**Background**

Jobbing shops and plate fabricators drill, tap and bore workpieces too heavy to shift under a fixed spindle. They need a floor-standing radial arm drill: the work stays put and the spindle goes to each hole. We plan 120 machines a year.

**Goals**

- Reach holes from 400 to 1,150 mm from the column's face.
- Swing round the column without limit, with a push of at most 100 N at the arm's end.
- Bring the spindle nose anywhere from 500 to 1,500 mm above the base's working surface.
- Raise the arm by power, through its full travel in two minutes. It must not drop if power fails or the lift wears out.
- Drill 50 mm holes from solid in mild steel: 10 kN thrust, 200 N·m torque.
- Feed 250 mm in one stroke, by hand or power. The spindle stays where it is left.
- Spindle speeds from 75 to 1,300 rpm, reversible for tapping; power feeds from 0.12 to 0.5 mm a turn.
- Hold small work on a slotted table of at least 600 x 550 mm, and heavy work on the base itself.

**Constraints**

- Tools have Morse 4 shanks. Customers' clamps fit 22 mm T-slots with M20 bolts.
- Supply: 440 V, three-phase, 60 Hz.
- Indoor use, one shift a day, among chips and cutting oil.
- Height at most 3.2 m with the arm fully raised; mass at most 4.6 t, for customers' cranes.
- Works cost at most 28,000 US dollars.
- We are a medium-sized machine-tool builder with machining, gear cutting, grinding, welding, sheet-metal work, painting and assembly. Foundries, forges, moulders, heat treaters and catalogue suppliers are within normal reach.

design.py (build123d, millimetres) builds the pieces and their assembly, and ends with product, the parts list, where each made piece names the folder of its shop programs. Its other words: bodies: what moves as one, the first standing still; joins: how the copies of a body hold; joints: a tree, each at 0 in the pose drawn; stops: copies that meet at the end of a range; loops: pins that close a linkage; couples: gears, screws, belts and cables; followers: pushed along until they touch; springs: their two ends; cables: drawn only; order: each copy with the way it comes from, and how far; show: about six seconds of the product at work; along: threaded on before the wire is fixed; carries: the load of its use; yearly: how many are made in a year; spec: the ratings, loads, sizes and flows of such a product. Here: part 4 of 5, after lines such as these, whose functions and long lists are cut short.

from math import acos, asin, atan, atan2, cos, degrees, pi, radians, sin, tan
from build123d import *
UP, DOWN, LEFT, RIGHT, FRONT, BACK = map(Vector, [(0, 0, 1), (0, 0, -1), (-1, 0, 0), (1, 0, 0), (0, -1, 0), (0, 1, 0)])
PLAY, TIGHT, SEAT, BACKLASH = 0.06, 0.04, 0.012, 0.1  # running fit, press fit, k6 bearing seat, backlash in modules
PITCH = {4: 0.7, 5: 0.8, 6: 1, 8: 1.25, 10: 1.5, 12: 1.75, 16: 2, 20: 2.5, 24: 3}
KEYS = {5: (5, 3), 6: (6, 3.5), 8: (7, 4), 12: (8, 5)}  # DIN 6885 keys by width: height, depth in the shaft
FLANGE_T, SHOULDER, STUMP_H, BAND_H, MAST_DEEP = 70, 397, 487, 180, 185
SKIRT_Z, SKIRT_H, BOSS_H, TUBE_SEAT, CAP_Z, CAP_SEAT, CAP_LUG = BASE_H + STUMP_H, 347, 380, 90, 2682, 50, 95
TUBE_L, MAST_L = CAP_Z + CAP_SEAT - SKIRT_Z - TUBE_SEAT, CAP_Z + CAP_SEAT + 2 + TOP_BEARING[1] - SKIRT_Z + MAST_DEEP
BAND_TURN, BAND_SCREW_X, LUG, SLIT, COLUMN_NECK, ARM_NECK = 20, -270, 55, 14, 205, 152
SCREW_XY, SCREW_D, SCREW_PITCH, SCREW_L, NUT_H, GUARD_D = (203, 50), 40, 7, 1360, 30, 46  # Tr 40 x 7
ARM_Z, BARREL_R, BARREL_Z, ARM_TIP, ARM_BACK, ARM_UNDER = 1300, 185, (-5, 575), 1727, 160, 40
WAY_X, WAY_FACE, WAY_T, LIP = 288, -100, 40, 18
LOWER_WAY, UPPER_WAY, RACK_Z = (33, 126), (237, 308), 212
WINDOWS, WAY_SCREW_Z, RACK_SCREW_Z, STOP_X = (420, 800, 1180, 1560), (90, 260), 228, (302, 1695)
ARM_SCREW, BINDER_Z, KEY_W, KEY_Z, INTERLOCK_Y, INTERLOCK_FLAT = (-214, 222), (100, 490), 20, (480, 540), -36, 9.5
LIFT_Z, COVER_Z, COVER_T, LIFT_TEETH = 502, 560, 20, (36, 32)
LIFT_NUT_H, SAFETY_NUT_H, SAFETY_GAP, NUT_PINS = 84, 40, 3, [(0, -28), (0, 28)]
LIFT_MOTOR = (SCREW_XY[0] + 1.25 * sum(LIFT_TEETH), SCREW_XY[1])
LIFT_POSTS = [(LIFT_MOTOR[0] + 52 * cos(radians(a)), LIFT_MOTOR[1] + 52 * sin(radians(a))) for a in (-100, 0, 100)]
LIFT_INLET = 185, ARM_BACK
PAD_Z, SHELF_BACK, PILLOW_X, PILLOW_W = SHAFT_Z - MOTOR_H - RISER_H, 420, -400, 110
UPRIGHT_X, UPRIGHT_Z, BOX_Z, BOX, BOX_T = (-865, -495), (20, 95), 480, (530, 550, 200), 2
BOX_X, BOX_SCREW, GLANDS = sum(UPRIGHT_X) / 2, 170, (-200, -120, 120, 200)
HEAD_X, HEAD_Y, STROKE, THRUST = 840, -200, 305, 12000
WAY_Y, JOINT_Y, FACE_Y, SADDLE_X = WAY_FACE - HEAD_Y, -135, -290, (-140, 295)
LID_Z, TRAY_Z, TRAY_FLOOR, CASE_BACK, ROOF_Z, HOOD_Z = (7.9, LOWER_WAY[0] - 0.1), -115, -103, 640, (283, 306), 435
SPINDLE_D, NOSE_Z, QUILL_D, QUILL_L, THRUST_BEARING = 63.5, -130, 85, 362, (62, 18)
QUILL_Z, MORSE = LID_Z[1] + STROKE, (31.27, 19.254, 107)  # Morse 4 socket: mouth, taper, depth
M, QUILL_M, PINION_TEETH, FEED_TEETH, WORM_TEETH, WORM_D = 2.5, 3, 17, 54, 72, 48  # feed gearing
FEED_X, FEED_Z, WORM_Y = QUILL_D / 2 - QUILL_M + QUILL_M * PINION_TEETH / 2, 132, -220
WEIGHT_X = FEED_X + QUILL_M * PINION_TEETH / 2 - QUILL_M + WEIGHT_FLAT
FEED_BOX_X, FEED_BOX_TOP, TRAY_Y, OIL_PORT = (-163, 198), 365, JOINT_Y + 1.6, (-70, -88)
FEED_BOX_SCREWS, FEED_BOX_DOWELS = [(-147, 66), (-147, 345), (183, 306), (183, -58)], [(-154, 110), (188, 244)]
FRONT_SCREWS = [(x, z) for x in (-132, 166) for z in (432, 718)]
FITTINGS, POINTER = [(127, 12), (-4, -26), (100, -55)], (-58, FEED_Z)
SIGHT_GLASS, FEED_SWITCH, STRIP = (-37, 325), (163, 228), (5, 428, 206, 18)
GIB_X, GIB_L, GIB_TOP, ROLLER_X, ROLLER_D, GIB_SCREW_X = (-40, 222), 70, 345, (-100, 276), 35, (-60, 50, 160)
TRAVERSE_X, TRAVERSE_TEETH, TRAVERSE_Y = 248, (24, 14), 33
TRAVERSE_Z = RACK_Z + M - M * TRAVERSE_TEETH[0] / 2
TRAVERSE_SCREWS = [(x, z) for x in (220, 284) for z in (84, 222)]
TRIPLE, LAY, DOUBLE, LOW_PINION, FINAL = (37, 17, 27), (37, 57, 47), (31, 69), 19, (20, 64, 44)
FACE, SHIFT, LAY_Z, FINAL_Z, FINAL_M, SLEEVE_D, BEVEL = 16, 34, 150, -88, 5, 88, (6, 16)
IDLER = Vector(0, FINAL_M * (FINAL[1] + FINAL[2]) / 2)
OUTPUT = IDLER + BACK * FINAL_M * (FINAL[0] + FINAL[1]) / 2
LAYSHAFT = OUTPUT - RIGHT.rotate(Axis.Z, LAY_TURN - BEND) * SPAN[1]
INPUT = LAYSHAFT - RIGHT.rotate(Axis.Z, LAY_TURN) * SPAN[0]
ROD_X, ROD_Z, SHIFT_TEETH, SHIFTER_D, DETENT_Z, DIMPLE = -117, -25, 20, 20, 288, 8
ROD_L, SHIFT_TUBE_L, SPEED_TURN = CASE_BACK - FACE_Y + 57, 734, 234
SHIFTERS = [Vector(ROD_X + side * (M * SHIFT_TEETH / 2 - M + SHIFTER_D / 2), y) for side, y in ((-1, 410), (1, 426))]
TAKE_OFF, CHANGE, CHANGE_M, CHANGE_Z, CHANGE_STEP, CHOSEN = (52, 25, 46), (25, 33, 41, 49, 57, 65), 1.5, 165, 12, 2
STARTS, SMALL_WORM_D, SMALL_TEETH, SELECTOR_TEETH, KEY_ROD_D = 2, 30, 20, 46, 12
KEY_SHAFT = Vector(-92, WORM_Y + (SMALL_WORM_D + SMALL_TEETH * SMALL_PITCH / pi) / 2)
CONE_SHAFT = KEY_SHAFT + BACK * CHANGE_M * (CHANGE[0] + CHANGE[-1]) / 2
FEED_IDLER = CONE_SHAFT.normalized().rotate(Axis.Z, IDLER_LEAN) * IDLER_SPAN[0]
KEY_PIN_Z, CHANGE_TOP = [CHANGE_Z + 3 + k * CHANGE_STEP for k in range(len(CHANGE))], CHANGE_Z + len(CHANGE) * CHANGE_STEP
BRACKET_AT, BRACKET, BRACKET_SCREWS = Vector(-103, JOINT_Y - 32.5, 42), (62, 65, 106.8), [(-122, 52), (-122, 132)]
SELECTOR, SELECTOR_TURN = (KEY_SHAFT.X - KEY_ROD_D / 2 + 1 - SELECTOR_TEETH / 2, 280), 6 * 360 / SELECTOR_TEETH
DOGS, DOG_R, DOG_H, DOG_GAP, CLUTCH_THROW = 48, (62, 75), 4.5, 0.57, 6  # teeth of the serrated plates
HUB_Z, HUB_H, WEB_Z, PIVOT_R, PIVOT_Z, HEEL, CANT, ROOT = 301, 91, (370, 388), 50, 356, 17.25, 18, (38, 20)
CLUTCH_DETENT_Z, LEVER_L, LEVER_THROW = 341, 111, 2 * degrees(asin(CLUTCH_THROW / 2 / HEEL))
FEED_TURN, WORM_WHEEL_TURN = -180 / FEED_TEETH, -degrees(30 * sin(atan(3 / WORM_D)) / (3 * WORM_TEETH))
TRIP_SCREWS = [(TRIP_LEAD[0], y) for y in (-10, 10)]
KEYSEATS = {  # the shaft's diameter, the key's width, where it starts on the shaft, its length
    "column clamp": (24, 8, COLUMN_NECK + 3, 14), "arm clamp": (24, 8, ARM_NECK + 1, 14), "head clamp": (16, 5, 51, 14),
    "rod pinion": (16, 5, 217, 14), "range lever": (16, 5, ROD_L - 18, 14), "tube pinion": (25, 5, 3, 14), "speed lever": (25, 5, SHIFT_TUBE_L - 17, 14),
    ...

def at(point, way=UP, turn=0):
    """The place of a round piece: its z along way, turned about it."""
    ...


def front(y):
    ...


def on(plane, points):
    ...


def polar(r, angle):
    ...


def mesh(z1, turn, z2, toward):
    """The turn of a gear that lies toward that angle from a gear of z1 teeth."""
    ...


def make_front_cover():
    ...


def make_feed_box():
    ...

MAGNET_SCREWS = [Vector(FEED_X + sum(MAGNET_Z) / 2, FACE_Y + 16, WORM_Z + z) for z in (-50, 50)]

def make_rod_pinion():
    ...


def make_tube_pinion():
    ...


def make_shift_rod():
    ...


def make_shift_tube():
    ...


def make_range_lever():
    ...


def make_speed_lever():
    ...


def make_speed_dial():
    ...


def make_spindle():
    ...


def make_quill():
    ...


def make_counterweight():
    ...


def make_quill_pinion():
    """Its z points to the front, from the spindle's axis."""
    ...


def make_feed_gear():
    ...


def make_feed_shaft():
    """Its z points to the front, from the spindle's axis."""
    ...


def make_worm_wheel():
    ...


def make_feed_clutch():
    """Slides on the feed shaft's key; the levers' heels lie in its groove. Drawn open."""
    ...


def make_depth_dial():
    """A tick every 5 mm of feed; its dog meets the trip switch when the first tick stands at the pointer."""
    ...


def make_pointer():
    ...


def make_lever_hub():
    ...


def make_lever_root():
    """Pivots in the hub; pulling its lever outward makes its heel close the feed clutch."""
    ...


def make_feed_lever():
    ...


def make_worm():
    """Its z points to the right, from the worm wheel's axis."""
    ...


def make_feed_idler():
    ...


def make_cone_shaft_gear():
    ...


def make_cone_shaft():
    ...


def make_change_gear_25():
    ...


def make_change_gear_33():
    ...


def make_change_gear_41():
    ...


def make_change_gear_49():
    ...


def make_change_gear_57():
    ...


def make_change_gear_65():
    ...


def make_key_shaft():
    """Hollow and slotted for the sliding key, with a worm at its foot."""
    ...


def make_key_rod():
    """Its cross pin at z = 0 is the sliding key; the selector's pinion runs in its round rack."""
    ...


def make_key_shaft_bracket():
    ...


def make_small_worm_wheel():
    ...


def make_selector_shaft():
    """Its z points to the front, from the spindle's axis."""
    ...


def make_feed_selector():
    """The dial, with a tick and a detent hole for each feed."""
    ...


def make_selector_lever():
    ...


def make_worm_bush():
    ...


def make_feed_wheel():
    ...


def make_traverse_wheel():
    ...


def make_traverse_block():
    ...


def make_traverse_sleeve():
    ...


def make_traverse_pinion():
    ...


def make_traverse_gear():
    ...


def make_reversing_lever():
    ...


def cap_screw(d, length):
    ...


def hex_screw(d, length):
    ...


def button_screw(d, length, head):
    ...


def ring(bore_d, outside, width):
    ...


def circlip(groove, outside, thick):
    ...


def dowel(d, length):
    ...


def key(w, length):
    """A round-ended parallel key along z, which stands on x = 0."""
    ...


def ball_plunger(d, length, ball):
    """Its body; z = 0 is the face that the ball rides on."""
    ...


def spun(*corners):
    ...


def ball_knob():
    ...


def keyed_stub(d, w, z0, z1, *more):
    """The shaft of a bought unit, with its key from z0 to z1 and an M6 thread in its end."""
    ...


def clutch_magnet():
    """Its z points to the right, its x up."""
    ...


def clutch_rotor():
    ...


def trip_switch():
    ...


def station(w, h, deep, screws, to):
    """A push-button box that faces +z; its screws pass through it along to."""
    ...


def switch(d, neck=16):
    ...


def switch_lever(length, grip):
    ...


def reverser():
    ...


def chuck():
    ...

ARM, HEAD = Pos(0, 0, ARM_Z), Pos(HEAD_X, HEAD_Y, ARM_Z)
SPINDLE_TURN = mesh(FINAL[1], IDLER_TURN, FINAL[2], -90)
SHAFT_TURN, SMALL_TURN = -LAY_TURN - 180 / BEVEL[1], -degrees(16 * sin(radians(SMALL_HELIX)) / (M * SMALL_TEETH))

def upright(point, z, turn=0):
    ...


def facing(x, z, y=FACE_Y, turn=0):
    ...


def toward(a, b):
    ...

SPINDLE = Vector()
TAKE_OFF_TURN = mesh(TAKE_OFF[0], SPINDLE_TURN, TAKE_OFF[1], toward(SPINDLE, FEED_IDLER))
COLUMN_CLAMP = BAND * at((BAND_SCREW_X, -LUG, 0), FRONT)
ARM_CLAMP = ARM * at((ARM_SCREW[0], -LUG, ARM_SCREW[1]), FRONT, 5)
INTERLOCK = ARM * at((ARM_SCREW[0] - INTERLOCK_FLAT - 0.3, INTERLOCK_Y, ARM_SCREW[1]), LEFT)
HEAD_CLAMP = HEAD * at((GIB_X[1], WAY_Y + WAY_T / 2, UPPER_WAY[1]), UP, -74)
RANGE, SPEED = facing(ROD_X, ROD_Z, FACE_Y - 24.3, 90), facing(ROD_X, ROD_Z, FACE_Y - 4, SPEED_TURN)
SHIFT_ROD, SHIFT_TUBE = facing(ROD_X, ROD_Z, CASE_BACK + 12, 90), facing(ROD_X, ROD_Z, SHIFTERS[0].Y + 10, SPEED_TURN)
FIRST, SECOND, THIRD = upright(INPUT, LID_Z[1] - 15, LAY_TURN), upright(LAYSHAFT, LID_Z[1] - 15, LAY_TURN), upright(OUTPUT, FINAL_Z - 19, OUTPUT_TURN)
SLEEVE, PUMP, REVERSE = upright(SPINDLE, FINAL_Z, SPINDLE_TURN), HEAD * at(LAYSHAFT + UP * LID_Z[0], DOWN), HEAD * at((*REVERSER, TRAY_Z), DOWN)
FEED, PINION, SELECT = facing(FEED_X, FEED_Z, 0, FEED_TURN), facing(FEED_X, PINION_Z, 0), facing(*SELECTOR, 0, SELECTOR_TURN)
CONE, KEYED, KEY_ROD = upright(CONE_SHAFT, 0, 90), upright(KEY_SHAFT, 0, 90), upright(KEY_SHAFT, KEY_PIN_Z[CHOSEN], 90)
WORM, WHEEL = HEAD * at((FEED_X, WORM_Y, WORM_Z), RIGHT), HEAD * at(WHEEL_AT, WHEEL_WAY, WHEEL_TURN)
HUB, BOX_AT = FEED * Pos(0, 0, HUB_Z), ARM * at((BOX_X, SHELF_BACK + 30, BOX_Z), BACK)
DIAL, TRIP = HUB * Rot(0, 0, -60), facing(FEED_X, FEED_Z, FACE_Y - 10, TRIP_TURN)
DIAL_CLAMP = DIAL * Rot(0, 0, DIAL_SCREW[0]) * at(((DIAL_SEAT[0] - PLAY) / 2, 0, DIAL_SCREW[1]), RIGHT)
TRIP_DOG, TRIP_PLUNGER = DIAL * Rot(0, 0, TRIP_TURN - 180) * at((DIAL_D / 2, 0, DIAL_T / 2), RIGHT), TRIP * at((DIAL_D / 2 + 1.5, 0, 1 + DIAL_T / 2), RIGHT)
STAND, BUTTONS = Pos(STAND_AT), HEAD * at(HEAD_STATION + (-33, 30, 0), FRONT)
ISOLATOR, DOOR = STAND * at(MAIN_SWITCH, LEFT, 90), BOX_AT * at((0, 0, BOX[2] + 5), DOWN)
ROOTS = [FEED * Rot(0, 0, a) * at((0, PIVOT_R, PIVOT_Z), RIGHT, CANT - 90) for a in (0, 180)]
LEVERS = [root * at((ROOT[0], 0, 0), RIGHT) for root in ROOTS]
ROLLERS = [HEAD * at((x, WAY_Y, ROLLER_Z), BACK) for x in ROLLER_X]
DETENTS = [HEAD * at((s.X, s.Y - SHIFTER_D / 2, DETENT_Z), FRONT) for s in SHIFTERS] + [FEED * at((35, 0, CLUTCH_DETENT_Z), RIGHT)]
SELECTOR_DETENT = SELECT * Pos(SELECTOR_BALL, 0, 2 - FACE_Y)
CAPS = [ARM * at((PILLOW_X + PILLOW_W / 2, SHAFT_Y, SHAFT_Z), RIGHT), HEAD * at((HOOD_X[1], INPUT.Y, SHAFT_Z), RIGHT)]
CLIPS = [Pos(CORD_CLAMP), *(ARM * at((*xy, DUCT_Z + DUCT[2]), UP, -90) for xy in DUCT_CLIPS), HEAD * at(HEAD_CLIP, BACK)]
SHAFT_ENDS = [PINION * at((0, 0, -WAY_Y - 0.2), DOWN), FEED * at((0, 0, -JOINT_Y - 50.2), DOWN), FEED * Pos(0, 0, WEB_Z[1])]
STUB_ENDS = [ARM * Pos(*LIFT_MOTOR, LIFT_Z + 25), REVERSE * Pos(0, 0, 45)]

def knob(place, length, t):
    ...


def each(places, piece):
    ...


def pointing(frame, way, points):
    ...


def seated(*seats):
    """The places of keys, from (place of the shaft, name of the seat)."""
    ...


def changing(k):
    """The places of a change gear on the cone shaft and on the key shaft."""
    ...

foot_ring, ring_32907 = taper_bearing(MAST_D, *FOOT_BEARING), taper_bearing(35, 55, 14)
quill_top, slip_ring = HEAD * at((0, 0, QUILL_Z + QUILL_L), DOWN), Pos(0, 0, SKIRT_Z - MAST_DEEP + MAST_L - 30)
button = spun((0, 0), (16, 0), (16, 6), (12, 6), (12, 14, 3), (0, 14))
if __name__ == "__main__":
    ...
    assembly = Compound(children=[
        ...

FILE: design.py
        *each(DETENTS, ball_plunger(16, 24, 10)),  # Detent
        *each([d * Pos(0, 0, 3.1) for d in DETENTS], Sphere(5)),  # Detent ball
        *each([d * Pos(0, 0, 7.45) for d in DETENTS], ring(5, 9, 12.55)),  # Detent spring
        SHIFT_ROD * make_shift_rod(),  # Shift rod-1

        facing(ROD_X, ROD_Z, SHIFTERS[1].Y + 5, 90) * make_rod_pinion(),  # Rod pinion-1
        SHIFT_TUBE * make_shift_tube(),  # Shift tube-1
        facing(ROD_X, ROD_Z, SHIFTERS[0].Y + 5, SPEED_TURN) * make_tube_pinion(),  # Tube pinion-1
        SPEED * make_speed_lever(),  # Speed lever-1
        RANGE * make_range_lever(),  # Range lever-1
        facing(ROD_X, ROD_Z) * make_speed_dial(),  # Speed dial-1
        upright(SPINDLE, NOSE_Z, SPINDLE_TURN) * make_spindle(),  # Spindle-1
        upright(SPINDLE, NOSE_Z, SPINDLE_TURN) * chuck(),  # Chuck-1
        upright(SPINDLE, QUILL_Z) * make_quill(),  # Quill-1
        upright(SPINDLE, QUILL_Z) * at((0, 1 - QUILL_D / 2, QUILL_L - 40), BACK) * dowel(8, 8),  # Ball oiler-1
        upright(SPINDLE, QUILL_Z) * ring(35 - SEAT, THRUST_BEARING[0] - 0.5, 9),  # Quill thrust shaft washer-1
        upright(SPINDLE, QUILL_Z + 9) * ring(37, THRUST_BEARING[0], 9),  # Quill thrust housing washer-1
        quill_top * ring_32907[0],  # Quill bearing inner-1
        quill_top * ring_32907[1],  # Quill bearing outer-1
        upright(SPINDLE, QUILL_Z + QUILL_L) * ring(35, 41, 8),  # Spindle nut-1
        upright(RIGHT * WEIGHT_X, LID_Z[1], 180) * make_counterweight(),  # Counterweight-1
        PINION * make_quill_pinion(),  # Quill pinion-1
        *each(SHAFT_ENDS, ring(10.5, 40, 3)),  # Pinion washer
        *each([end * Pos(0, 0, 3) for end in SHAFT_ENDS], cap_screw(10, 20)),  # Pinion screw
        *each([place * Pos(0, 0, 0.2 - JOINT_Y) for place in (PINION, FEED)], make_feed_gear()),  # Feed gear
        FEED * make_feed_shaft(),  # Feed shaft-1
        facing(FEED_X, FEED_Z, WORM_Y, WORM_WHEEL_TURN) * make_worm_wheel(),  # Worm wheel-1
        FEED * Pos(0, 0, 15.2 - WORM_Y) * circlip(37.5, 48, 1.75),  # Wheel circlip-1
        FEED * make_feed_clutch(),  # Feed clutch-1
        HUB * make_lever_hub(),  # Lever hub-1
        *each([root * Pos(0, 0, -ROOT[1] / 2) for root in ROOTS], make_lever_root()),  # Lever root
        *each([root * Pos(0, 0, -25) for root in ROOTS], dowel(8, 50)),  # Lever pin
        *each(LEVERS, make_feed_lever()),  # Feed lever
        DIAL * make_depth_dial(),  # Depth dial-1
        DIAL_CLAMP * spun((0, 0), (2, 0), (3, 1), (3, 18), (7, 18), (7, 26, 1), (0, 26)),  # Dial screw-1
        TRIP_DOG * button_screw(5, 8, 9.5),  # Trip dog-1
        TRIP * trip_switch(),  # Trip switch-1
        TRIP_PLUNGER * spun((0, 0), (2.5, 0, 1), (2.5, 13), (0, 13)),  # Trip plunger-1
        *each([TRIP * Pos(*xy, 14) for xy in TRIP_SCREWS], cap_screw(4, 25)),  # Trip screw
        facing(*POINTER, FACE_Y - 10) * make_pointer(),  # Pointer-1
        facing(*POINTER, FACE_Y - 22) * hex_screw(8, 25),  # Pointer screw-1
        upright(FEED_IDLER, LID_Z[0] - 15.8, TAKE_OFF_TURN) * make_feed_idler(),  # Feed idler-1
        HEAD * at(FEED_IDLER + UP * LID_Z[0], DOWN) * spun((0, -16), (5, -16), (5, 0), (6, 0), (6, 16), (9, 16), (9, 25), (0, 25)),  # Idler stud-1
        upright(CONE_SHAFT, LID_Z[0] - 15.8, mesh(TAKE_OFF[1], TAKE_OFF_TURN, TAKE_OFF[2], toward(FEED_IDLER, CONE_SHAFT))) * make_cone_shaft_gear(),  # Cone shaft gear-1
        CONE * make_cone_shaft(),  # Cone shaft-1
        *each(changing(0), make_change_gear_25()),  # Change gear 25
        *each(changing(1), make_change_gear_33()),  # Change gear 33
        *each(changing(2), make_change_gear_41()),  # Change gear 41
        *each(changing(3), make_change_gear_49()),  # Change gear 49
        *each(changing(4), make_change_gear_57()),  # Change gear 57
        *each(changing(5), make_change_gear_65()),  # Change gear 65
        *each([CONE * Pos(0, 0, CHANGE_TOP), KEYED * Pos(0, 0, CHANGE_TOP + 0.2)], ring(20 - PLAY - TIGHT, 28, 10)),  # Gear ring
        KEYED * make_key_shaft(),  # Key shaft-1
        KEYED * Pos(0, 0, CHANGE_Z - 16) * ring(25 - PLAY - TIGHT, 33, 16),  # Key shaft collar-1
        KEY_ROD * make_key_rod(),  # Key rod-1
        KEY_ROD * at((-12, 0, 0), RIGHT) * dowel(5, 24),  # Sliding key-1
        HEAD * Pos(BRACKET_AT) * make_key_shaft_bracket(),  # Key shaft bracket-1
        *each(pointing(HEAD, FRONT, on(front(JOINT_Y - BRACKET[1]), BRACKET_SCREWS)), cap_screw(8, 80)),  # Bracket screw
        WORM * make_worm(),  # Worm-1
        WORM * Pos(0, 0, FEED_BOX_X[1] - FEED_X) * make_worm_bush(),  # Worm bush-1
        WORM * Pos(0, 0, FEED_BOX_X[1] - FEED_X + 93.2) * make_feed_wheel(),  # Feed wheel-1
        WORM * at((0, 0, KEY_SHAFT.X - FEED_X - 8), UP, SMALL_TURN) * make_small_worm_wheel(),  # Small worm wheel-1
        WORM * clutch_magnet(),  # Clutch magnet-1
        WORM * clutch_rotor(),  # Clutch rotor-1
        *each(pointing(HEAD, BACK, [p + BACK * 4 for p in MAGNET_SCREWS]), cap_screw(6, 12)),  # Magnet screw
        HEAD * make_feed_box(),  # Feed box-1
        *each(pointing(HEAD, FRONT, on(front(FACE_Y), FEED_BOX_SCREWS)), cap_screw(8, 170)),  # Screw M8x170
        *each(pointing(HEAD, FRONT, on(front(FACE_Y), FITTINGS)), hex_screw(8, 12)),  # Oil plug
        HEAD * make_front_cover(),  # Front cover-1
        *each(pointing(HEAD, FRONT, on(front(FACE_Y + 4), FRONT_SCREWS)), cap_screw(8, 170)),  # Screw M8x170
        facing(*SIGHT_GLASS) * spun((0, -14), (10, -14), (10, 0), (31, 0), (31, 8, 3), (22, 8), (21, 5), (0, 5)),  # Sight glass-1
        facing(*SELECTOR) * make_feed_selector(),  # Feed selector-1

        SELECT * make_selector_shaft(),  # Selector shaft-1
        SELECT * Pos(0, 0, 4.5 - FACE_Y) * make_selector_lever(),  # Selector lever-1
        SELECTOR_DETENT * ball_plunger(6, 16, 3.5),  # Selector detent-1
        SELECTOR_DETENT * Pos(0, 0, 1.25) * Sphere(1.75),  # Selector ball-1
        SELECTOR_DETENT * Pos(0, 0, 2.85) * ring(1.5, 3, 9.15),  # Selector spring-1
        facing(*FEED_SWITCH) * switch(44),  # Feed switch-1
        facing(*FEED_SWITCH, turn=78) * switch_lever(105, 16),  # Switch lever-1
        BUTTONS * station(66, 180, 60, [(-33, y, 30) for y in (-70, 70)], RIGHT),  # Head station-1
        BUTTONS * Pos(0, 22, 60) * button,  # Start button-1
        BUTTONS * Pos(0, -24, 60) * spun((0, 0), (14, 0), (14, 8), (19, 8), (19, 18, 6), (0, 20)),  # Stop button-1
        *each([BUTTONS * at((-33, y, 30), LEFT) for y in (-70, 70)], cap_screw(5, 80)),  # Screw M5x80
        REVERSE * reverser(),  # Reversing switch-1
        REVERSE * Rot(0, 0, 55) * at((0, 0, 45), DOWN) * keyed_stub(14, 5, 0.2, 15, (16, 36)),  # Reversing shaft-1
        REVERSE * at((0, 0, 30), UP, 55) * make_reversing_lever(),  # Reversing lever-1
        *each(STUB_ENDS, ring(6.4, 26, 2)),  # End washer
        *each([end * Pos(0, 0, 2) for end in STUB_ENDS], cap_screw(6, 12)),  # End screw
        *each([REVERSE * Pos(0, y, 4) for y in (-36, 36)], cap_screw(6, 12)),  # Screw M6x12
        HEAD * make_traverse_block(),  # Traverse block-1
        *each(pointing(HEAD, FRONT, on(front(-25), TRAVERSE_SCREWS)), cap_screw(8, 110)),  # Screw M8x110
        WHEEL * make_traverse_sleeve(),  # Traverse sleeve-1
        WHEEL * make_traverse_pinion(),  # Traverse pinion-1
        WHEEL * Pos(0, 0, 177.2) * make_traverse_wheel(),  # Traverse wheel-1
        WHEEL * Pos(-100, 0, 191.2) * spun((0, -14), (5, -14), (5, 0), (9, 0), (9, 6), (6, 16, 10), (12.5, 55, 35), (7, 74, 6), (0, 75)),  # Wheel handle-1
        facing(TRAVERSE_X, TRAVERSE_Z, 127.7) * make_traverse_gear(),  # Traverse gear-1
        HEAD * at((TRAVERSE_X, 17.8, TRAVERSE_Z), BACK) * spun((0, -22), (8, -22), (8, 0), (10, 0), (10, 110), (15, 110), (15, 124), (0, 124)),  # Gear stud-1
        *each([knob(ARM_CLAMP * Pos(0, 0, ARM_NECK), 245, 16), knob(HEAD_CLAMP * Pos(0, 0, 50), 150, 16), knob(SPEED, 126, 20), knob(RANGE, 112, 20),
               knob(REVERSE * at((0, 0, 30), UP, 55), 250, 15)] + [place * Pos(0, 0, LEVER_L) for place in LEVERS], ball_knob()),  # Ball knob
        *each(seated((COLUMN_CLAMP, "column clamp"), (ARM_CLAMP, "arm clamp"), (FEED, "lever hub")), key(8, 14)),  # Key 8x14
        *each(seated((HEAD_CLAMP, "head clamp"), (SHIFT_ROD, "rod pinion"), (SHIFT_ROD, "range lever"), (SHIFT_TUBE, "tube pinion"), (SHIFT_TUBE, "speed lever"),
                     (WORM, "power clutch"), (SELECT, "selector")), key(5, 14)),  # Key 5x14
        *each(seated((FIRST, "triple"), (THIRD, "double")), key(8, 100)),  # Key 8x100
        *each(seated((FIRST, "bevel")), key(8, 22)),  # Key 8x22
        *each(seated((SECOND, "lay gears")), key(8, 45)),  # Key 8x45
        *each(seated((THIRD, "output gear"), (WORM, "feed wheel")), key(8, 28)),  # Key 8x28
        *each(seated((SLEEVE, "spindle gear")), key(12, 28)),  # Key 12x28
        *each(seated((PINION, "feed gear"), (FEED, "feed gear")), key(12, 22)),  # Key 12x22
        *each(seated((FEED, "feed clutch")), key(12, 63)),  # Key 12x63
        *each(seated((WHEEL, "traverse wheel")), key(6, 28)),  # Key 6x28
        *each(seated((CONE, "change gears")), key(5, 70)),  # Key 5x70
    ])


def copies(text):
    """Copies by name: "Cap, Collar:2 4..6" gives Cap-1, Collar-2, Collar-4, Collar-5 and Collar-6."""
    names = []
    for item in text.split(", "):
        name, _, numbers = item.partition(":")
        for run in numbers.split() or ["1"]:
            first, _, last = run.partition("..")
            names += [f"{name}-{k}" for k in range(int(first), int(last or first) + 1)]
    return names


def made(material, finish, names):
    return {n: {"folder": n.lower().replace(" ", "_"), "material": material, "finish": finish, **({"threads": THREADS[n]} if n in THREADS else {})} for n in names.split(", ")}


def unit(name, finish, names, **more):
    """The parts of one bought unit."""
    return {n: {"bought": name, "finish": finish, **more} for n in names.split(", ")}


def thread(d, z0, z1, male=True, pitch=None, place=Location()):
    return {"male": male, "d": d, "pitch": pitch or PITCH[d], "from": (place * Pos(0, 0, z0)).position, "to": (place * Pos(0, 0, z1)).position}


def joint(name, kind, base, place, span=None, **more):
    """A joint on the z axis of a place."""
    axis = Plane(place).z_dir
    return {"name": name, "type": kind, "on": base, "moves": name, "at": place.position, "axis": axis, **({"range": span} if span else {}), **more}


def couple(follows, drive, ratio, pair):
    return {"follows": follows, "drive": drive, "ratio": ratio, "between": copies(pair)}


def joins(kind, pairs):
    """Each "A, B" joins the copies of A to B, or to the copies of B one by one."""
    found = [[copies(end) for end in pair.split(", ")] for pair in pairs.split("; ")]
    return [[a, b, kind] for first, second in found for a, b in zip(first, second * len(first))]


def put(names, way=UP, travel=60, **more):
    step = {"put": [names] if names[0] == "@" else copies(names), **more}
    return step if "path" in more else {**step, "from": way.normalized(), "travel": travel}


def group(name, way, travel, *parts, **more):
    return [{"group": name, "steps": [s for part in parts for s in (part if isinstance(part, list) else [part])]}, put("@" + name, way, travel, **more)]


def cable(d, finish, *runs):
    """Runs (body, its frame, (point, direction), ...)."""
    return {"d": d, "finish": finish, "through": [[body, (frame * Pos(p)).position, way.normalized()] for body, frame, *points in runs for p, way in points]}


def from_starter(z):
    return ((BOX_X + 150, SHELF_BACK + 90, BOX_Z + 0.8 * z), RIGHT), *(((BOX_X + BOX[0] / 2 + x, SHELF_BACK + 130, BOX_Z + z), RIGHT) for x in (-20, 30))


def up_the_mast(y):
    return ((-250, y, 330), RIGHT), ((-20, y, 470), UP), ((-20, y, 1500), UP), ((-20, y, SKIRT_Z - MAST_DEEP + MAST_L - 30), UP)


def through_inlet(z):
    return [(Vector(*LIFT_INLET, z) + BACK * y, FRONT) for y in (25, -20)]


def clipped(k, frame):
    """A cable's two points in the P-clip k."""
    place = Plane(frame.inverse() * CLIPS[k])
    return [(place.from_local_coords((-26, y, 12)), place.y_dir) for y in (-20, 20)]


def across(place):
    return Plane(place).x_dir


def along(place):
    return Plane(place).z_dir


GREEN, CONDUIT, STEEL, BLACK = "#78b98a paint", "#8f9c8c paint", "steel", "blackened steel"
LIFT = SKIRT_Z + BOSS_H - ARM_Z - BARREL_Z[0], CAP_Z - NUT_H - ARM_Z - LIFT_Z - LIFT_NUT_H
TRAVEL = STOP_X[0] + 6.5 - SADDLE_X[0] - HEAD_X, STOP_X[1] - 6.5 - SADDLE_X[1] - HEAD_X
LIFT_RATE = SCREW_PITCH / 360
HEAD_RATE, QUILL_RATE, SHIFT_RATE, KEY_RATE = (pi * d / 360 for d in (M * TRAVERSE_TEETH[0], QUILL_M * PINION_TEETH, M * SHIFT_TEETH, SELECTOR_TEETH))
KEY_TRAVEL = [KEY_PIN_Z[k] - KEY_PIN_Z[CHOSEN] for k in (0, -1)]
NUT_RATIO, WHEEL_RATIO, RELEASE = -LIFT_TEETH[1] / LIFT_TEETH[0], -TRAVERSE_TEETH[1] / TRAVERSE_TEETH[0], 40
BAND_FRONT, BAND_RIGHT = FRONT.rotate(Axis.Z, BAND_TURN), RIGHT.rotate(Axis.Z, BAND_TURN)
SCREWS = {"Plate screw": "ISO10642 M12x45", "Screw M12x45": "ISO4762 M12x45", "Table bolt": "ISO4017 M20x90", "Stand bolt": "ISO4017 M10x25", "Screw M5x35": "ISO4762 M5x35",
          "Bolt M20x100": "ISO4017 M20x100", "Band screw": "ISO4026 M12x40", "Cap screw": "ISO4026 M12x30", "Way screw": "ISO4762 M12x70", "Rack screw": "ISO4762 M8x70",
          "Stop screw": "ISO4762 M8x50", "Key screw": "ISO4762 M8x50", "Screw M8x35": "ISO4762 M8x35", "Shelf screw": "ISO4762 M16x45", "Riser screw": "ISO4762 M12x30",
          "Motor bolt": "ISO4017 M10x20", "Screw M6x20": "ISO4762 M6x20", "Screw M10x35": "ISO4762 M10x35", "Upright screw": "ISO4762 M10x25", "Screw M6x12": "ISO4762 M6x12",
          "Door screw": "TAPPING 4.8x13", "Plate stud": "ISO7380 M4x8", "Gib screw": "ISO10642 M10x80", "Screw M8x40": "ISO4762 M8x40", "Drain plug": "ISO4026 M10x10",
          "Case screw": "ISO4762 M10x170", "Screw M8x150": "ISO4762 M8x150", "Pinion screw": "ISO4762 M10x20", "Screw M8x170": "ISO4762 M8x170", "Oil plug": "ISO4017 M8x12", "Clamp screw": "ISO4017 M8x12", "Earth stud": "ISO4017 M8x12",
          "Screw M5x80": "ISO4762 M5x80", "Screw M8x110": "ISO4762 M8x110", "Switch screw": "ISO4762 M5x80", "Tray screw": "ISO4762 M8x20", "Pump screw": "ISO4762 M6x12",
          "Trip dog": "ISO7380 M5x8", "Trip screw": "ISO4762 M4x25", "Pointer screw": "ISO4017 M8x25", "Bracket screw": "ISO4762 M8x80", "Magnet screw": "ISO4762 M6x12",
          "End screw": "ISO4762 M6x12"}
PINS = {"Screw pin": "10 x 70", "Nut pin": "6 x 30", "Dowel 10x50": "10 x 50", "Dowel 8x50": "8 x 50", "Dowel 8x30": "8 x 30", "Lever pin": "8 x 50", "Sliding key": "5 x 24", "Idler pin": "25 x 140"}
THREADS = {"Column clamp screw": [thread(24, -2 * LUG, -30)], "Clamp band": [thread(24, SLIT / 2, LUG, False, place=at((BAND_SCREW_X, 0, 0), BACK))],
           "Arm clamp screw": [thread(24, -2 * LUG, -30)], "Arm": [thread(24, SLIT / 2, LUG, False, place=at((ARM_SCREW[0], 0, ARM_SCREW[1]), BACK))],
           "Head clamp screw": [thread(16, 4, 40)], "Upper gib": [thread(16, UPPER_WAY[1] + 0.3, GIB_TOP, False, place=Pos(0, WAY_T / 2))],
           "Lift nut": [thread(SCREW_D, 0, LIFT_NUT_H, False, SCREW_PITCH)], "Safety nut": [thread(SCREW_D, 0, SAFETY_NUT_H, False, SCREW_PITCH)],
           "Feed lever": [thread(12, -18, -3)], "Lever root": [thread(12, 0, -24, False, place=at((ROOT[0], 0, ROOT[1] / 2), RIGHT))],
           "Spindle": [thread(35, QUILL_L, QUILL_L + 12, pitch=1.5, place=Pos(0, 0, QUILL_Z - NOSE_Z))]}
BEARINGS = {"Foot": "taper roller bearing 32944", "Top": "ball bearing 61844", "Shaft": "ball bearing 6008-2RS", "Bevel": "double-row ball bearing 3010-2RS",
            "Box": "BEARING 6205", "Sleeve": "ball bearing 61916-2RS", "Quill": "taper roller bearing 32907"}

product = {
    "name": "Radial arm drill",
    "yearly": 120,
    "pieces": {
        **made("cast iron", GREEN, "Base, Table pedestal, Stump, Clamp band, Skirt, Cap, Arm, Motor shelf, Bearing pedestal, Tip bracket, Saddle, Front cover, Feed box, "
               "Gear tray, Speed box, Bevel hood, Bearing cap, Worm bush, Traverse sleeve, Traverse block, Upper gib"),
        **made("cast iron", "cast iron", "Table top, Lower gib, Key shaft bracket"),
        **made("cast iron", "#7f9c8a paint", "Feed wheel, Traverse wheel"),
        **made("mild steel S235", GREEN, "Stand case, Stand lid, Stand leg, Stand bar, Stand rail, Screw guard, Column clamp lever, Arm clamp lever, Lift cover, Motor riser, Upright, "
               "Cable tray, Tray lid, Speed lever, Range lever, Head clamp lever, Reversing lever, Pointer"),
        **made("steel DC01", GREEN, "Starter box, Starter door"),
        **made("mild steel S235", "#6e6258 steel", "Work plate"),
        **made("mild steel S235", STEEL, "Mast, Counterweight, Shift tube"),
        **made("mild steel S235", "zinc steel", "Feed selector"),
        **made("mild steel S235", BLACK, "Selector lever"),
        **made("steel C45", STEEL, "Column, Lower way, Upper way, Traverse rack, Column key, Arm shaft, Shift rod, Shift rack, Rod pinion, Tube pinion, Lift pinion, Idler gear, "
               "Feed gear, Traverse gear, Traverse pinion, Feed lever, Head clamp screw, Feed clutch, Feed idler, Cone shaft gear, Cone shaft, Key rod, Selector shaft"),
        **made("steel C45", GREEN, "Column clamp screw, Arm clamp screw, Lever hub"),
        **made("steel C45", BLACK, "Lever root"),
        **made("alloy steel 42CrMo4", STEEL, "Spindle, Input shaft, Output shaft, Feed shaft, Worm, Drive sleeve, Key shaft"),
        **made("case-hardening steel 16MnCr5", STEEL, "Layshaft, Quill, Quill pinion, Driving bevel, Driven bevel, Triple gear, Double gear, Lay gear 37, Lay gear 47, Lay gear 57, "
               "Output gear, Spindle gear, " + ", ".join(f"Change gear {z}" for z in CHANGE)),
        **made("phosphor bronze", "phosphor bronze", "Lift nut, Safety nut, Worm wheel, Small worm wheel, Triple fork, Double fork"),
        **made("aluminium 5052-H32", "aluminium", "Barrel plate, Arm plate, Shelf plate, Strip plate, Speed plate, Feed plate, Speed dial"),
        **made("aluminium 6061-T6", "aluminium", "Depth dial"),
        **made("rubber NBR", "black rubber", "Joint gasket"),
        **{name: {"bought": f"dowel pin ISO 8734 {size}", "finish": STEEL} for name, size in PINS.items()},
        **{f"Key {w}x{length}": {"bought": f"parallel key DIN 6885 A {w} x {KEYS[w][0]} x {length}", "finish": STEEL} for _, w, _, length in KEYSEATS.values()},
        **{name: {"bought": size} for name, size in SCREWS.items()},
        **{f"{name} bearing {part}": {"bought": size, "finish": STEEL} for name, size in BEARINGS.items() for part in ("inner", "outer")},
        **unit("thrust ball bearing 51111", STEEL, "Thrust bearing shaft washer, Thrust bearing housing washer"),
        **unit("cylindrical roller thrust bearing 81207", STEEL, "Quill thrust shaft washer, Quill thrust housing washer"),
        **unit("circlip DIN 471 55 x 2", BLACK, "Nut circlip", material="spring steel"), **unit("circlip DIN 471 40 x 1.75", BLACK, "Wheel circlip", material="spring steel"),
        **{f"T nut M{d}": {"bought": f"T-slot nut DIN 508 22 x M{d}", "finish": BLACK, "threads": [thread(d, -14, 14, False)]} for d in (12, 20)},
        **unit("trapezoidal threaded rod Tr 40 x 7, cut and cross-drilled", STEEL, "Lift screw", threads=[thread(SCREW_D, 0, SCREW_L, pitch=SCREW_PITCH)]),
        **unit("hexagon nut Tr 40 x 7", STEEL, "Screw nut", threads=[thread(SCREW_D, 0, NUT_H, False, SCREW_PITCH)]),
        **unit("precision lock nut M35 x 1.5", BLACK, "Spindle nut", threads=[thread(35, 0, 8, False, 1.5)]),
        **unit("ball knob 34 with M8 stud", "#4a4440 steel", "Ball knob", threads=[thread(8, 0, -14)]),
        **unit("fixed handle DIN 39, 32, M12", STEEL, "Lever handle", threads=[thread(12, 0, -16)]),
        **unit("fixed handle DIN 39, 25, M10", BLACK, "Wheel handle", threads=[thread(10, 0, -14)]),
        **unit("shoulder screw ISO 7379 20 x 110, M16", BLACK, "Gear stud", threads=[thread(16, 0, -22)]),
        **unit("shoulder screw ISO 7379 12 x 16, M10", BLACK, "Idler stud", threads=[thread(10, 0, -16)]),
        **unit("knurled thumb screw M6 x 18", BLACK, "Dial screw", threads=[thread(6, 1, 18)]),
        **unit("track roller with eccentric collar KRE35", STEEL, "Roller stud", threads=[thread(16, -15, -32.5, pitch=1.5)]), **unit("track roller with eccentric collar KRE35", STEEL, "Roller"),
        **unit("thin nut ISO 8675 M16 x 1.5", STEEL, "Roller nut", threads=[thread(16, 0, 8, False, 1.5)]),
        **unit("ball spring plunger M16, 110 to 180 N", BLACK, "Detent", threads=[thread(16, 0.5, 24)]), **unit("ball spring plunger M16, 110 to 180 N", STEEL, "Detent ball, Detent spring"),
        **unit("ball spring plunger M6", BLACK, "Selector detent", threads=[thread(6, 0.5, 16)]), **unit("ball spring plunger M6", STEEL, "Selector ball, Selector spring"),
        **unit("press-on shaft ring 25 x 33 x 16", STEEL, "Collar, Tube collar, Key shaft collar"), **unit("press-on shaft ring 16 x 26 x 10", STEEL, "Rod collar"),
        **unit("press-on shaft ring 20 x 28 x 10", STEEL, "Gear ring"), **unit("serrated lock washer DIN 6798 A 8.4", "zinc steel", "Earth washer"),
        **unit("washer 10.5 x 40 x 3", STEEL, "Pinion washer"), **unit("washer 6.4 x 26 x 2", STEEL, "End washer"), **unit("support washer 25 x 33 x 3", STEEL, "Idler washer"),
        **unit("sealing plug for a 9 mm hole", GREEN, "Hole plug", material="rubber NBR"), **unit("press-in ball oiler 8", "brass", "Ball oiler"),
        **unit("oil filler and breather plug M20", BLACK, "Filler plug", threads=[thread(20, 0, -16)]), **unit("oil level window M16", "brass", "Level window", threads=[thread(16, 0, -12)]),
        **unit("reversible gerotor oil pump, 1 l/min", BLACK, "Oil pump, Oil pump shaft"),
        **unit("foam sealing strip 12 x 4.5", "black rubber", "Door seal", material="foam"), **unit("weld-on earth stud M6 with nut", "zinc steel", "Door stud"),
        **unit("push-in cable gland 28 for 20 mm cable", "black plastic", "Cable gland", material="PA6"), **unit("cable clamp (P-clip) 20 mm", "zinc steel", "Cord clamp"),
        **unit("oil sight glass M20", "#d9b866 plastic", "Sight glass", threads=[thread(20, 0, -14)]),
        **unit("drill chuck 20 mm on a Morse 4 arbor", "#55504e steel", "Chuck"),
        **unit("flexible shaft coupling, keyed 28.575 and 40", GREEN, "Coupling"),
        **unit("motor 184T, 3.7 kW, 1750 rpm, 440 V three-phase", GREEN, "Main motor", grams=36000), **unit("motor 184T, 3.7 kW, 1750 rpm, 440 V three-phase", STEEL, "Main motor shaft"),
        **unit("planetary gear motor 0.75 kW, 100 rpm, 440 V, with brake, slip clutch and travel limit switch", GREEN, "Lift motor shaft", threads=[thread(6, -24.8, -10.8, False)]),
        **unit("planetary gear motor 0.75 kW, 100 rpm, 440 V, with brake, slip clutch and travel limit switch", GREEN, "Lift motor", grams=14000,
               threads=[thread(8, COVER_Z - LIFT_Z, COVER_Z - LIFT_Z - 20, False, place=Pos(x - LIFT_MOTOR[0], y - LIFT_MOTOR[1])) for x, y in LIFT_POSTS]),
        **unit("electromagnetic clutch 24 V, 15 N m", BLACK, "Clutch magnet, Clutch rotor"),
        **unit("plunger limit switch", BLACK, "Trip switch, Trip plunger"),
        **unit("plunger limit switch M12", GREEN, "Interlock switch", threads=[thread(12, 4, 27)]), **unit("plunger limit switch M12", STEEL, "Interlock plunger"),
        **unit("lockable main switch in an IP65 box, 440 V, 25 A", "grey paint", "Main switch"), **unit("lockable main switch in an IP65 box, 440 V, 25 A", "#c0202c plastic", "Main switch handle"),
        **unit("slip ring, 8 ways, 20 A, 600 V", BLACK, "Slip ring stator, Slip ring rotor"),
        **unit("starter panel 440 V with fuses, contactors, overload relays and 24 V control supply", "grey paint", "Starter panel", grams=9000),
        **unit("raise and lower push-button station", "aluminium", "Lift station"), **unit("raise and lower push-button station", "black plastic", "Lift button"),
        **unit("start and stop push-button station", "#e8e4de paint", "Head station"), **unit("start and stop push-button station", "black plastic", "Start button"),
        **unit("start and stop push-button station", "#c0202c plastic", "Stop button"),
        **unit("lever switch, on and off", "aluminium", "Feed switch", threads=[thread(20, 0, -16)]), **unit("lever switch, on and off", BLACK, "Switch lever"),

        **unit("reversing cam switch with detents", BLACK, "Reversing switch"), **unit("reversing cam switch with detents", BLACK, "Reversing shaft", threads=[thread(6, 0.2, 14.2, False)]),
    },
    "bodies": {name: copies(members) for name, members in {
        "frame": "Base",
        "main switch": "Main switch handle",
        "column clamp": "Column clamp screw, Key 8x14, Column clamp lever, Lever handle",
        "swing": "Skirt, Column, Cap, Cap screw, Hole plug:1..12, Foot bearing outer, Top bearing outer, Slip ring rotor, Screw guard, Lift screw, Screw pin, Screw nut:1 2",
        "lift": "Arm, Lower way, Upper way, Way screw:1..8, Dowel 10x50:1..6, Traverse rack, Rack screw:1 2, Stop screw:1 2, Column key, Key screw:1 2, Bolt M20x100:9 10, Interlock switch, "
                "Thrust bearing housing washer, Lift cover, Screw M12x45:5..10, Lift motor, Screw M8x35:1..3, Motor shelf, Shelf screw:1..4, Motor riser, Riser screw:1..4, Main motor, "
                "Motor bolt:1..4, Bearing pedestal, Bearing cap, Screw M6x20:1..3, Shaft bearing outer:1 2, Tip bracket, Screw M10x35:1..3, Cable tray, Tray screw:1..3, Cord clamp:2 3, "
                "Clamp screw:2 3, Upright:1 2, Upright screw:1..4, Starter box, Cable gland:1..5, Starter panel, Screw M6x12:1..4, Starter door, Door seal, Door stud, Door screw:1..4, "
                "Barrel plate, Arm plate, Shelf plate, Plate stud:1..6, Hole plug:19..21",
        "arm clamp": "Arm clamp screw, Key 8x14:2, Arm clamp lever, Ball knob",
        "interlock": "Interlock plunger",
        "lift motor": "Lift motor shaft, Lift pinion, End washer, End screw",
        "lift nut": "Lift nut, Nut pin:1 2, Nut circlip, Thrust bearing shaft washer",
        "safety nut": "Safety nut",
        "drive": "Main motor shaft, Coupling, Arm shaft, Shaft bearing inner:1 2",
        "head": "Saddle, Upper gib:1 2, Gib screw:1..4, Lower gib, Screw M8x40:1..3, Roller stud:1 2, Roller nut:1 2, Cord clamp:4, Clamp screw:4, Gear tray, Drain plug:1..4, Level window, "
                "Joint gasket, Tray lid, Case screw:1..8, Dowel 8x50:1..4, Dowel 8x30:1..4, Hole plug:13..18, Filler plug, Oil pump, Pump screw:1 2, Speed box, Bevel hood, "
                "Screw M8x150:1..4, Bearing cap:2, Screw M6x20:4..6, Bevel bearing outer, Box bearing outer:1..7, Box bearing inner:8 9, Idler pin, Idler washer, Sleeve bearing outer:1 2, "
                "Detent:1 2, Detent spring:1 2, Speed dial, Strip plate, Speed plate, Feed plate, Plate stud:7..16, Idler stud, Key shaft bracket, Bracket screw:1 2, Worm bush, Clutch magnet, "
                "Magnet screw:1 2, Feed box, Screw M8x170:1..8, Oil plug:1..3, Front cover, Sight glass, Feed selector, Feed switch, Trip switch, Trip screw:1 2, Pointer, Pointer screw, "
                "Head station, Start button, Stop button, Screw M5x80:1 2, Reversing switch, Screw M6x12:5 6, Traverse block, Screw M8x110:1..4, Traverse sleeve, Gear stud",
        "head clamp": "Head clamp screw, Key 5x14, Head clamp lever, Ball knob:2",
        "left roller": "Roller:1", "right roller": "Roller:2",
        "traverse wheel": "Traverse pinion, Key 6x28, Traverse wheel, Wheel handle",
        "traverse gear": "Traverse gear",
        "bevel": "Driving bevel, Bevel bearing inner",
        "input": "Input shaft, Key 8x100, Key 8x22, Driven bevel, Collar, Box bearing inner:1 2",
        "triple": "Triple gear",
        "layshaft": "Layshaft, Key 8x45, Lay gear 37, Lay gear 47, Lay gear 57, Box bearing inner:3 4, Oil pump shaft",
        "output": "Output shaft, Key 8x100:2, Key 8x28, Output gear, Collar:2, Box bearing inner:5..7",
        "double": "Double gear",
        "idler": "Idler gear, Box bearing outer:8 9",
        "sleeve": "Drive sleeve, Key 12x28, Spindle gear, Sleeve bearing inner:1 2",
        "speed lever": "Shift tube, Key 5x14:4 5, Tube pinion, Speed lever, Tube collar, Ball knob:3",
        "range lever": "Shift rod, Key 5x14:2 3, Rod pinion, Range lever, Rod collar, Ball knob:4",
        "triple fork": "Shift rack:1, Triple fork", "double fork": "Shift rack:2, Double fork",
        "speed detent": "Detent ball:1", "range detent": "Detent ball:2", "clutch detent": "Detent ball:3", "selector detent": "Selector ball",
        "feed idler": "Feed idler",
        "cone shaft": "Cone shaft, Cone shaft gear, Key 5x70, Gear ring, " + ", ".join(f"Change gear {z}" for z in CHANGE),
        **{f"change gear {z}": f"Change gear {z}:2" for z in CHANGE},
        "key rod": "Key rod, Sliding key",
        "key shaft": "Key shaft, Key shaft collar, Gear ring:2",
        "selector": "Selector shaft, Key 5x14:7, Selector lever, Selector detent, Selector spring",
        "worm": "Worm, Key 5x14:6, Key 8x28:2, Feed wheel, Clutch rotor, Small worm wheel",
        "worm wheel": "Worm wheel",
        "feed": "Feed shaft, Key 12x22:2, Key 12x63, Key 8x14:3, Feed gear:2, Wheel circlip, Lever hub, Lever pin:1 2, Detent:3, Detent spring:3, Pinion washer:2 3, Pinion screw:2 3",
        "feed clutch": "Feed clutch",
        "upper lever": "Lever root:1, Feed lever:1, Ball knob:6", "lower lever": "Lever root:2, Feed lever:2, Ball knob:7",
        "dial": "Depth dial, Trip dog", "dial screw": "Dial screw", "trip": "Trip plunger",
        "pinion": "Quill pinion, Key 12x22, Feed gear, Pinion washer, Pinion screw",
        "quill": "Quill, Ball oiler, Quill thrust housing washer, Quill bearing outer",
        "counterweight": "Counterweight",
        "spindle": "Spindle, Chuck, Spindle nut, Quill thrust shaft washer, Quill bearing inner",
        "feed switch": "Switch lever", "reverser": "Reversing shaft, Reversing lever, End washer:2, End screw:2, Ball knob:5"}.items()},
    "joins": joins("weld", "Stand leg:1..4, Stand case; Stand lid, Stand case; Stand leg:1 2, Stand bar; Stand leg:1 4, Stand rail:1; Stand leg:2 3, Stand rail:2; Door stud, Starter door")
    + joins("glue", "Door seal, Starter door") + joins("snap", "Nut circlip, Lift nut; Wheel circlip, Feed shaft")
    + joins("press", "Mast, Stump; Foot bearing inner, Mast; Top bearing inner, Mast; Slip ring stator, Mast; Foot bearing outer, Skirt; Column, Skirt; Screw guard, Skirt; Cap, Column; "
            "Top bearing outer, Cap; Slip ring rotor, Cap; Screw pin, Cap; Hole plug:1..6, Skirt; Hole plug:7..12, Cap; Hole plug:13..16, Speed box; Hole plug:17 18, Tray lid; Hole plug:19..21, Motor shelf; "
            "Column clamp lever, Column clamp screw; Arm clamp lever, Arm clamp screw; Head clamp lever, Head clamp screw; "
            "Dowel 10x50:1..6, Arm; Dowel 8x50:1..4, Tray lid; Dowel 8x30:1 2, Speed box; Dowel 8x30:3 4, Saddle; Nut pin:1 2, Lift nut; "
            "Thrust bearing shaft washer, Lift nut; Thrust bearing housing washer, Lift cover; Coupling, Main motor shaft; Coupling, Arm shaft; Shaft bearing inner:1 2, Arm shaft; "
            "Shaft bearing outer:1, Bearing pedestal; Shaft bearing outer:2, Tip bracket; Bevel bearing inner, Driving bevel; Bevel bearing outer, Bevel hood; "
            "Driven bevel, Input shaft; Collar, Input shaft; Collar:2, Output shaft; Tube collar, Shift tube; Rod collar, Shift rod; Box bearing inner:1 2, Input shaft; Box bearing inner:3 4, Layshaft; "
            "Box bearing inner:5..7, Output shaft; Box bearing inner:8 9, Idler pin; Box bearing outer:1 3 5, Tray lid; Box bearing outer:2 4 6, Speed box; Box bearing outer:7, Gear tray; "
            "Box bearing outer:8 9, Idler gear; Idler pin, Tray lid; Lay gear 37, Layshaft; Lay gear 47, Layshaft; Lay gear 57, Layshaft; Oil pump shaft, Layshaft; Output gear, Output shaft; "
            "Spindle gear, Drive sleeve; Sleeve bearing inner:1 2, Drive sleeve; Sleeve bearing outer:1, Gear tray; Sleeve bearing outer:2, Tray lid; Triple fork, Shift rack:1; Double fork, Shift rack:2; "
            "Rod pinion, Shift rod; Range lever, Shift rod; Tube pinion, Shift tube; Speed lever, Shift tube; Quill bearing inner, Spindle; Quill bearing outer, Quill; Chuck, Spindle; "
            "Quill thrust shaft washer, Spindle; Quill thrust housing washer, Quill; Ball oiler, Quill; Feed gear:1, Quill pinion; Feed gear:2, Feed shaft; Lever hub, Feed shaft; Lever pin:1 2, Lever hub; "
            "Cone shaft gear, Cone shaft; Gear ring:1, Cone shaft; Gear ring:2, Key shaft; Key shaft collar, Key shaft; Sliding key, Key rod; Selector lever, Selector shaft; "
            "Worm bush, Feed box; Feed wheel, Worm; Clutch rotor, Worm; Small worm wheel, Clutch rotor; "
            "Cable gland:1..4, Starter box; Cable gland:5, Arm; Traverse sleeve, Traverse block; Traverse wheel, Traverse pinion"),
    "joints": [
        joint("column clamp", "screw", "frame", COLUMN_CLAMP, [0, RELEASE], pitch=PITCH[24]),
        joint("swing", "hinge", "frame", Pos(0, 0, SKIRT_Z), lifts_off=True, after={"column clamp": RELEASE}, holds_by=copies("Clamp band, Skirt")),
        joint("lift", "slide", "swing", ARM, LIFT, after={"arm clamp": RELEASE}, holds_by=copies("Arm, Column")),
        joint("arm clamp", "screw", "lift", ARM_CLAMP, [0, RELEASE], pitch=PITCH[24]),
        joint("interlock", "slide", "lift", INTERLOCK, [0, 2.5]),
        joint("main switch", "hinge", "frame", ISOLATOR, [0, 90], holds_by=copies("Main switch, Main switch handle")),
        joint("lift motor", "hinge", "lift", ARM * Pos(*LIFT_MOTOR, LIFT_Z), sorted(z / LIFT_RATE / NUT_RATIO for z in LIFT), after={"arm clamp": RELEASE}, holds_by=copies("Lift motor, Lift motor shaft")),
        joint("lift nut", "hinge", "lift", ARM * Pos(*SCREW_XY, LIFT_Z)),
        joint("safety nut", "screw", "swing", ARM * Pos(*SCREW_XY, LIFT_Z), [z / LIFT_RATE for z in LIFT], pitch=SCREW_PITCH),
        joint("drive", "hinge", "lift", CAPS[0]),
        joint("head", "slide", "lift", HEAD * at((0, WAY_Y, UPPER_WAY[0]), RIGHT), TRAVEL, after={"head clamp": RELEASE}, holds_by=copies("Head clamp screw, Upper way")),
        joint("head clamp", "screw", "head", HEAD_CLAMP, [0, RELEASE], pitch=PITCH[16]),
        *[joint(name, "hinge", "head", place) for name, place in zip(("left roller", "right roller"), ROLLERS)],
        joint("traverse wheel", "hinge", "head", WHEEL, sorted(x / HEAD_RATE / WHEEL_RATIO for x in TRAVEL), after={"head clamp": RELEASE}),
        joint("traverse gear", "hinge", "head", facing(TRAVERSE_X, TRAVERSE_Z, WAY_Y - 30)),
        joint("bevel", "hinge", "head", CAPS[1]),
        *[joint(name, "hinge", "head", upright(p, LID_Z[0])) for name, p in (("input", INPUT), ("layshaft", LAYSHAFT), ("output", OUTPUT), ("idler", IDLER), ("sleeve", SPINDLE))],
        joint("speed lever", "hinge", "head", SPEED, [-SHIFT / SHIFT_RATE, SHIFT / SHIFT_RATE], holds_by=copies("Detent ball:1, Shift rack:1")),
        joint("range lever", "hinge", "head", RANGE, [-SHIFT / SHIFT_RATE, 0], holds_by=copies("Detent ball:2, Shift rack:2")),
        joint("triple fork", "slide", "head", upright(SHIFTERS[0], LAY_Z), [-SHIFT, SHIFT]),
        joint("double fork", "slide", "head", upright(SHIFTERS[1], LAY_Z), [-SHIFT, 0]),
        joint("triple", "hinge", "triple fork", upright(INPUT, LAY_Z)),
        joint("double", "hinge", "double fork", upright(OUTPUT, LAY_Z)),
        *[joint(f"{name} detent", "slide", base, place, [0, 2]) for name, base, place in zip(("speed", "range", "clutch"), ("head", "head", "feed"), DETENTS)],
        joint("feed idler", "hinge", "head", upright(FEED_IDLER, 0)),
        joint("cone shaft", "hinge", "head", CONE * Pos(0, 0, FEED_Z)),
        *[joint(f"change gear {z}", "hinge", "head", changing(k)[1]) for k, z in enumerate(CHANGE)],
        joint("key rod", "turn-slide", "head", KEY_ROD, {"slide": KEY_TRAVEL}),
        joint("key shaft", "hinge", "head", KEYED * Pos(0, 0, FEED_Z)),
        joint("selector", "hinge", "head", facing(*SELECTOR), [z / KEY_RATE for z in KEY_TRAVEL], holds_by=copies("Selector ball, Feed selector")),
        joint("selector detent", "slide", "selector", SELECTOR_DETENT, [0, 0.6]),
        joint("worm", "hinge", "head", WORM),
        joint("worm wheel", "hinge", "head", FEED * Pos(0, 0, -WORM_Y)),
        joint("feed", "hinge", "head", HUB, [-STROKE / QUILL_RATE, 0]),
        joint("feed clutch", "slide", "feed", HUB, [-CLUTCH_THROW, 0], holds_by=copies("Detent ball:3, Feed clutch")),
        *[joint(name, "hinge", "feed", root, [0, LEVER_THROW]) for name, root in zip(("upper lever", "lower lever"), ROOTS)],
        joint("dial", "hinge", "feed", DIAL, after={"dial screw": RELEASE}, holds_by=copies("Dial screw, Lever hub")),
        joint("dial screw", "screw", "dial", DIAL_CLAMP, [0, RELEASE], pitch=PITCH[6]),
        joint("trip", "slide", "head", TRIP_PLUNGER, [0, 2]),
        joint("pinion", "hinge", "head", PINION),
        joint("quill", "slide", "head", upright(SPINDLE, QUILL_Z), [-STROKE, 0]),
        joint("counterweight", "slide", "head", upright(RIGHT * WEIGHT_X, QUILL_Z), [0, STROKE]),
        joint("spindle", "hinge", "quill", upright(SPINDLE, QUILL_Z)),
        joint("feed switch", "hinge", "head", facing(*FEED_SWITCH), [0, 30], holds_by=copies("Feed switch, Switch lever")),
        joint("reverser", "hinge", "head", REVERSE, [-20, 20], holds_by=copies("Reversing switch, Reversing shaft"))],
    "stops": [{"joint": name, "at": end, "between": copies(pair)} for name, end, pair in [
        ("lift", LIFT[0], "Arm, Skirt"), ("lift", LIFT[1], "Lift nut, Screw nut"), ("head", TRAVEL[0], "Saddle, Stop screw:1"), ("head", TRAVEL[1], "Saddle, Stop screw:2"),
        ("quill", -STROKE, "Quill, Tray lid"), ("counterweight", 0, "Counterweight, Tray lid"), ("triple fork", -SHIFT, "Shift rack, Gear tray"), ("triple fork", SHIFT, "Triple gear, Collar"),
        ("double fork", -SHIFT, "Shift rack:2, Gear tray"), ("double fork", 0, "Double gear, Collar:2"),
        ("column clamp", 0, "Column clamp screw, Clamp band"), ("arm clamp", 0, "Arm clamp screw, Arm"), ("head clamp", 0, "Head clamp screw, Upper way"),
        ("dial screw", 0, "Dial screw, Lever hub"), ("feed clutch", -CLUTCH_THROW, "Feed clutch, Worm wheel"), ("feed clutch", 0, "Feed clutch, Lever hub"),
        *[("key rod.slide", z, "Sliding key, Key shaft") for z in KEY_TRAVEL]]],
    "loops": [{"between": ["feed clutch", name], "type": "slot", "at": (root * Pos(*polar(HEEL, 180 - LEVER_THROW / 2 - CANT))).position, "axis": along(root), "along": Plane(FEED).y_dir}
              for name, root in zip(("upper lever", "lower lever"), ROOTS)],
    "couples": [
        couple("lift nut", "lift motor", NUT_RATIO, "Lift nut, Lift pinion"),
        couple("lift", "lift nut", LIFT_RATE, "Lift screw, Lift nut"),
        couple("safety nut", "lift nut", 1, "Safety nut, Nut pin"),
        couple("traverse gear", "traverse wheel", WHEEL_RATIO, "Traverse gear, Traverse pinion"),
        couple("head", "traverse gear", HEAD_RATE, "Traverse rack, Traverse gear"),
        *[{"follows": name, "drive": "head", "between": copies(f"Roller:{k}, Upper way"), "friction": True} for k, name in ((1, "left roller"), (2, "right roller"))],
        couple("bevel", "drive", 1, "Driving bevel, Arm shaft"),
        couple("input", "bevel", 1, "Driven bevel, Driving bevel"),
        couple("triple", "input", 1, "Triple gear, Key 8x100"),
        couple("layshaft", "triple", -TRIPLE[1] / LAY[1], "Lay gear 57, Triple gear"),
        couple("double", "layshaft", -LAY[1] / DOUBLE[0], "Double gear, Lay gear 57"),
        couple("output", "double", 1, "Key 8x100:2, Double gear"),
        couple("idler", "output", -FINAL[0] / FINAL[1], "Idler gear, Output gear"),
        couple("sleeve", "idler", -FINAL[1] / FINAL[2], "Spindle gear, Idler gear"),
        couple("spindle", "sleeve", 1, "Spindle, Drive sleeve"),
        couple("triple fork", "speed lever", -SHIFT_RATE, "Shift rack:1, Tube pinion"),
        couple("double fork", "range lever", SHIFT_RATE, "Shift rack:2, Rod pinion"),
        couple("feed idler", "sleeve", -TAKE_OFF[0] / TAKE_OFF[1], "Feed idler, Drive sleeve"),
        couple("cone shaft", "feed idler", -TAKE_OFF[1] / TAKE_OFF[2], "Cone shaft gear, Feed idler"),
        *[couple(f"change gear {z}", "cone shaft", -mate / z, f"Change gear {z}:2, Change gear {mate}") for z, mate in zip(CHANGE, CHANGE[::-1])],
        couple("key rod.turn", f"change gear {CHANGE[CHOSEN]}", 1, f"Sliding key, Change gear {CHANGE[CHOSEN]}:2"),
        couple("key shaft", "key rod.turn", 1, "Key shaft, Sliding key"),
        couple("key rod.slide", "selector", KEY_RATE, "Key rod, Selector shaft"),
        couple("worm", "key shaft", STARTS / SMALL_TEETH, "Small worm wheel, Key shaft"),
        couple("worm wheel", "worm", -1 / WORM_TEETH, "Worm wheel, Worm"),
        couple("pinion", "feed", -1, "Feed gear:1 2"),
        couple("quill", "pinion", -QUILL_RATE, "Quill, Quill pinion"),
        couple("counterweight", "pinion", QUILL_RATE, "Counterweight, Quill pinion")],
    "followers": [{"joint": name, "between": copies(pair), "toward": -1} for name, pair in [
        ("speed detent", "Detent ball:1, Shift rack:1"), ("range detent", "Detent ball:2, Shift rack:2"), ("clutch detent", "Detent ball:3, Feed clutch"),
        ("selector detent", "Selector ball, Feed selector"), ("interlock", "Interlock plunger, Arm clamp screw"), ("trip", "Trip plunger, Trip dog")]],
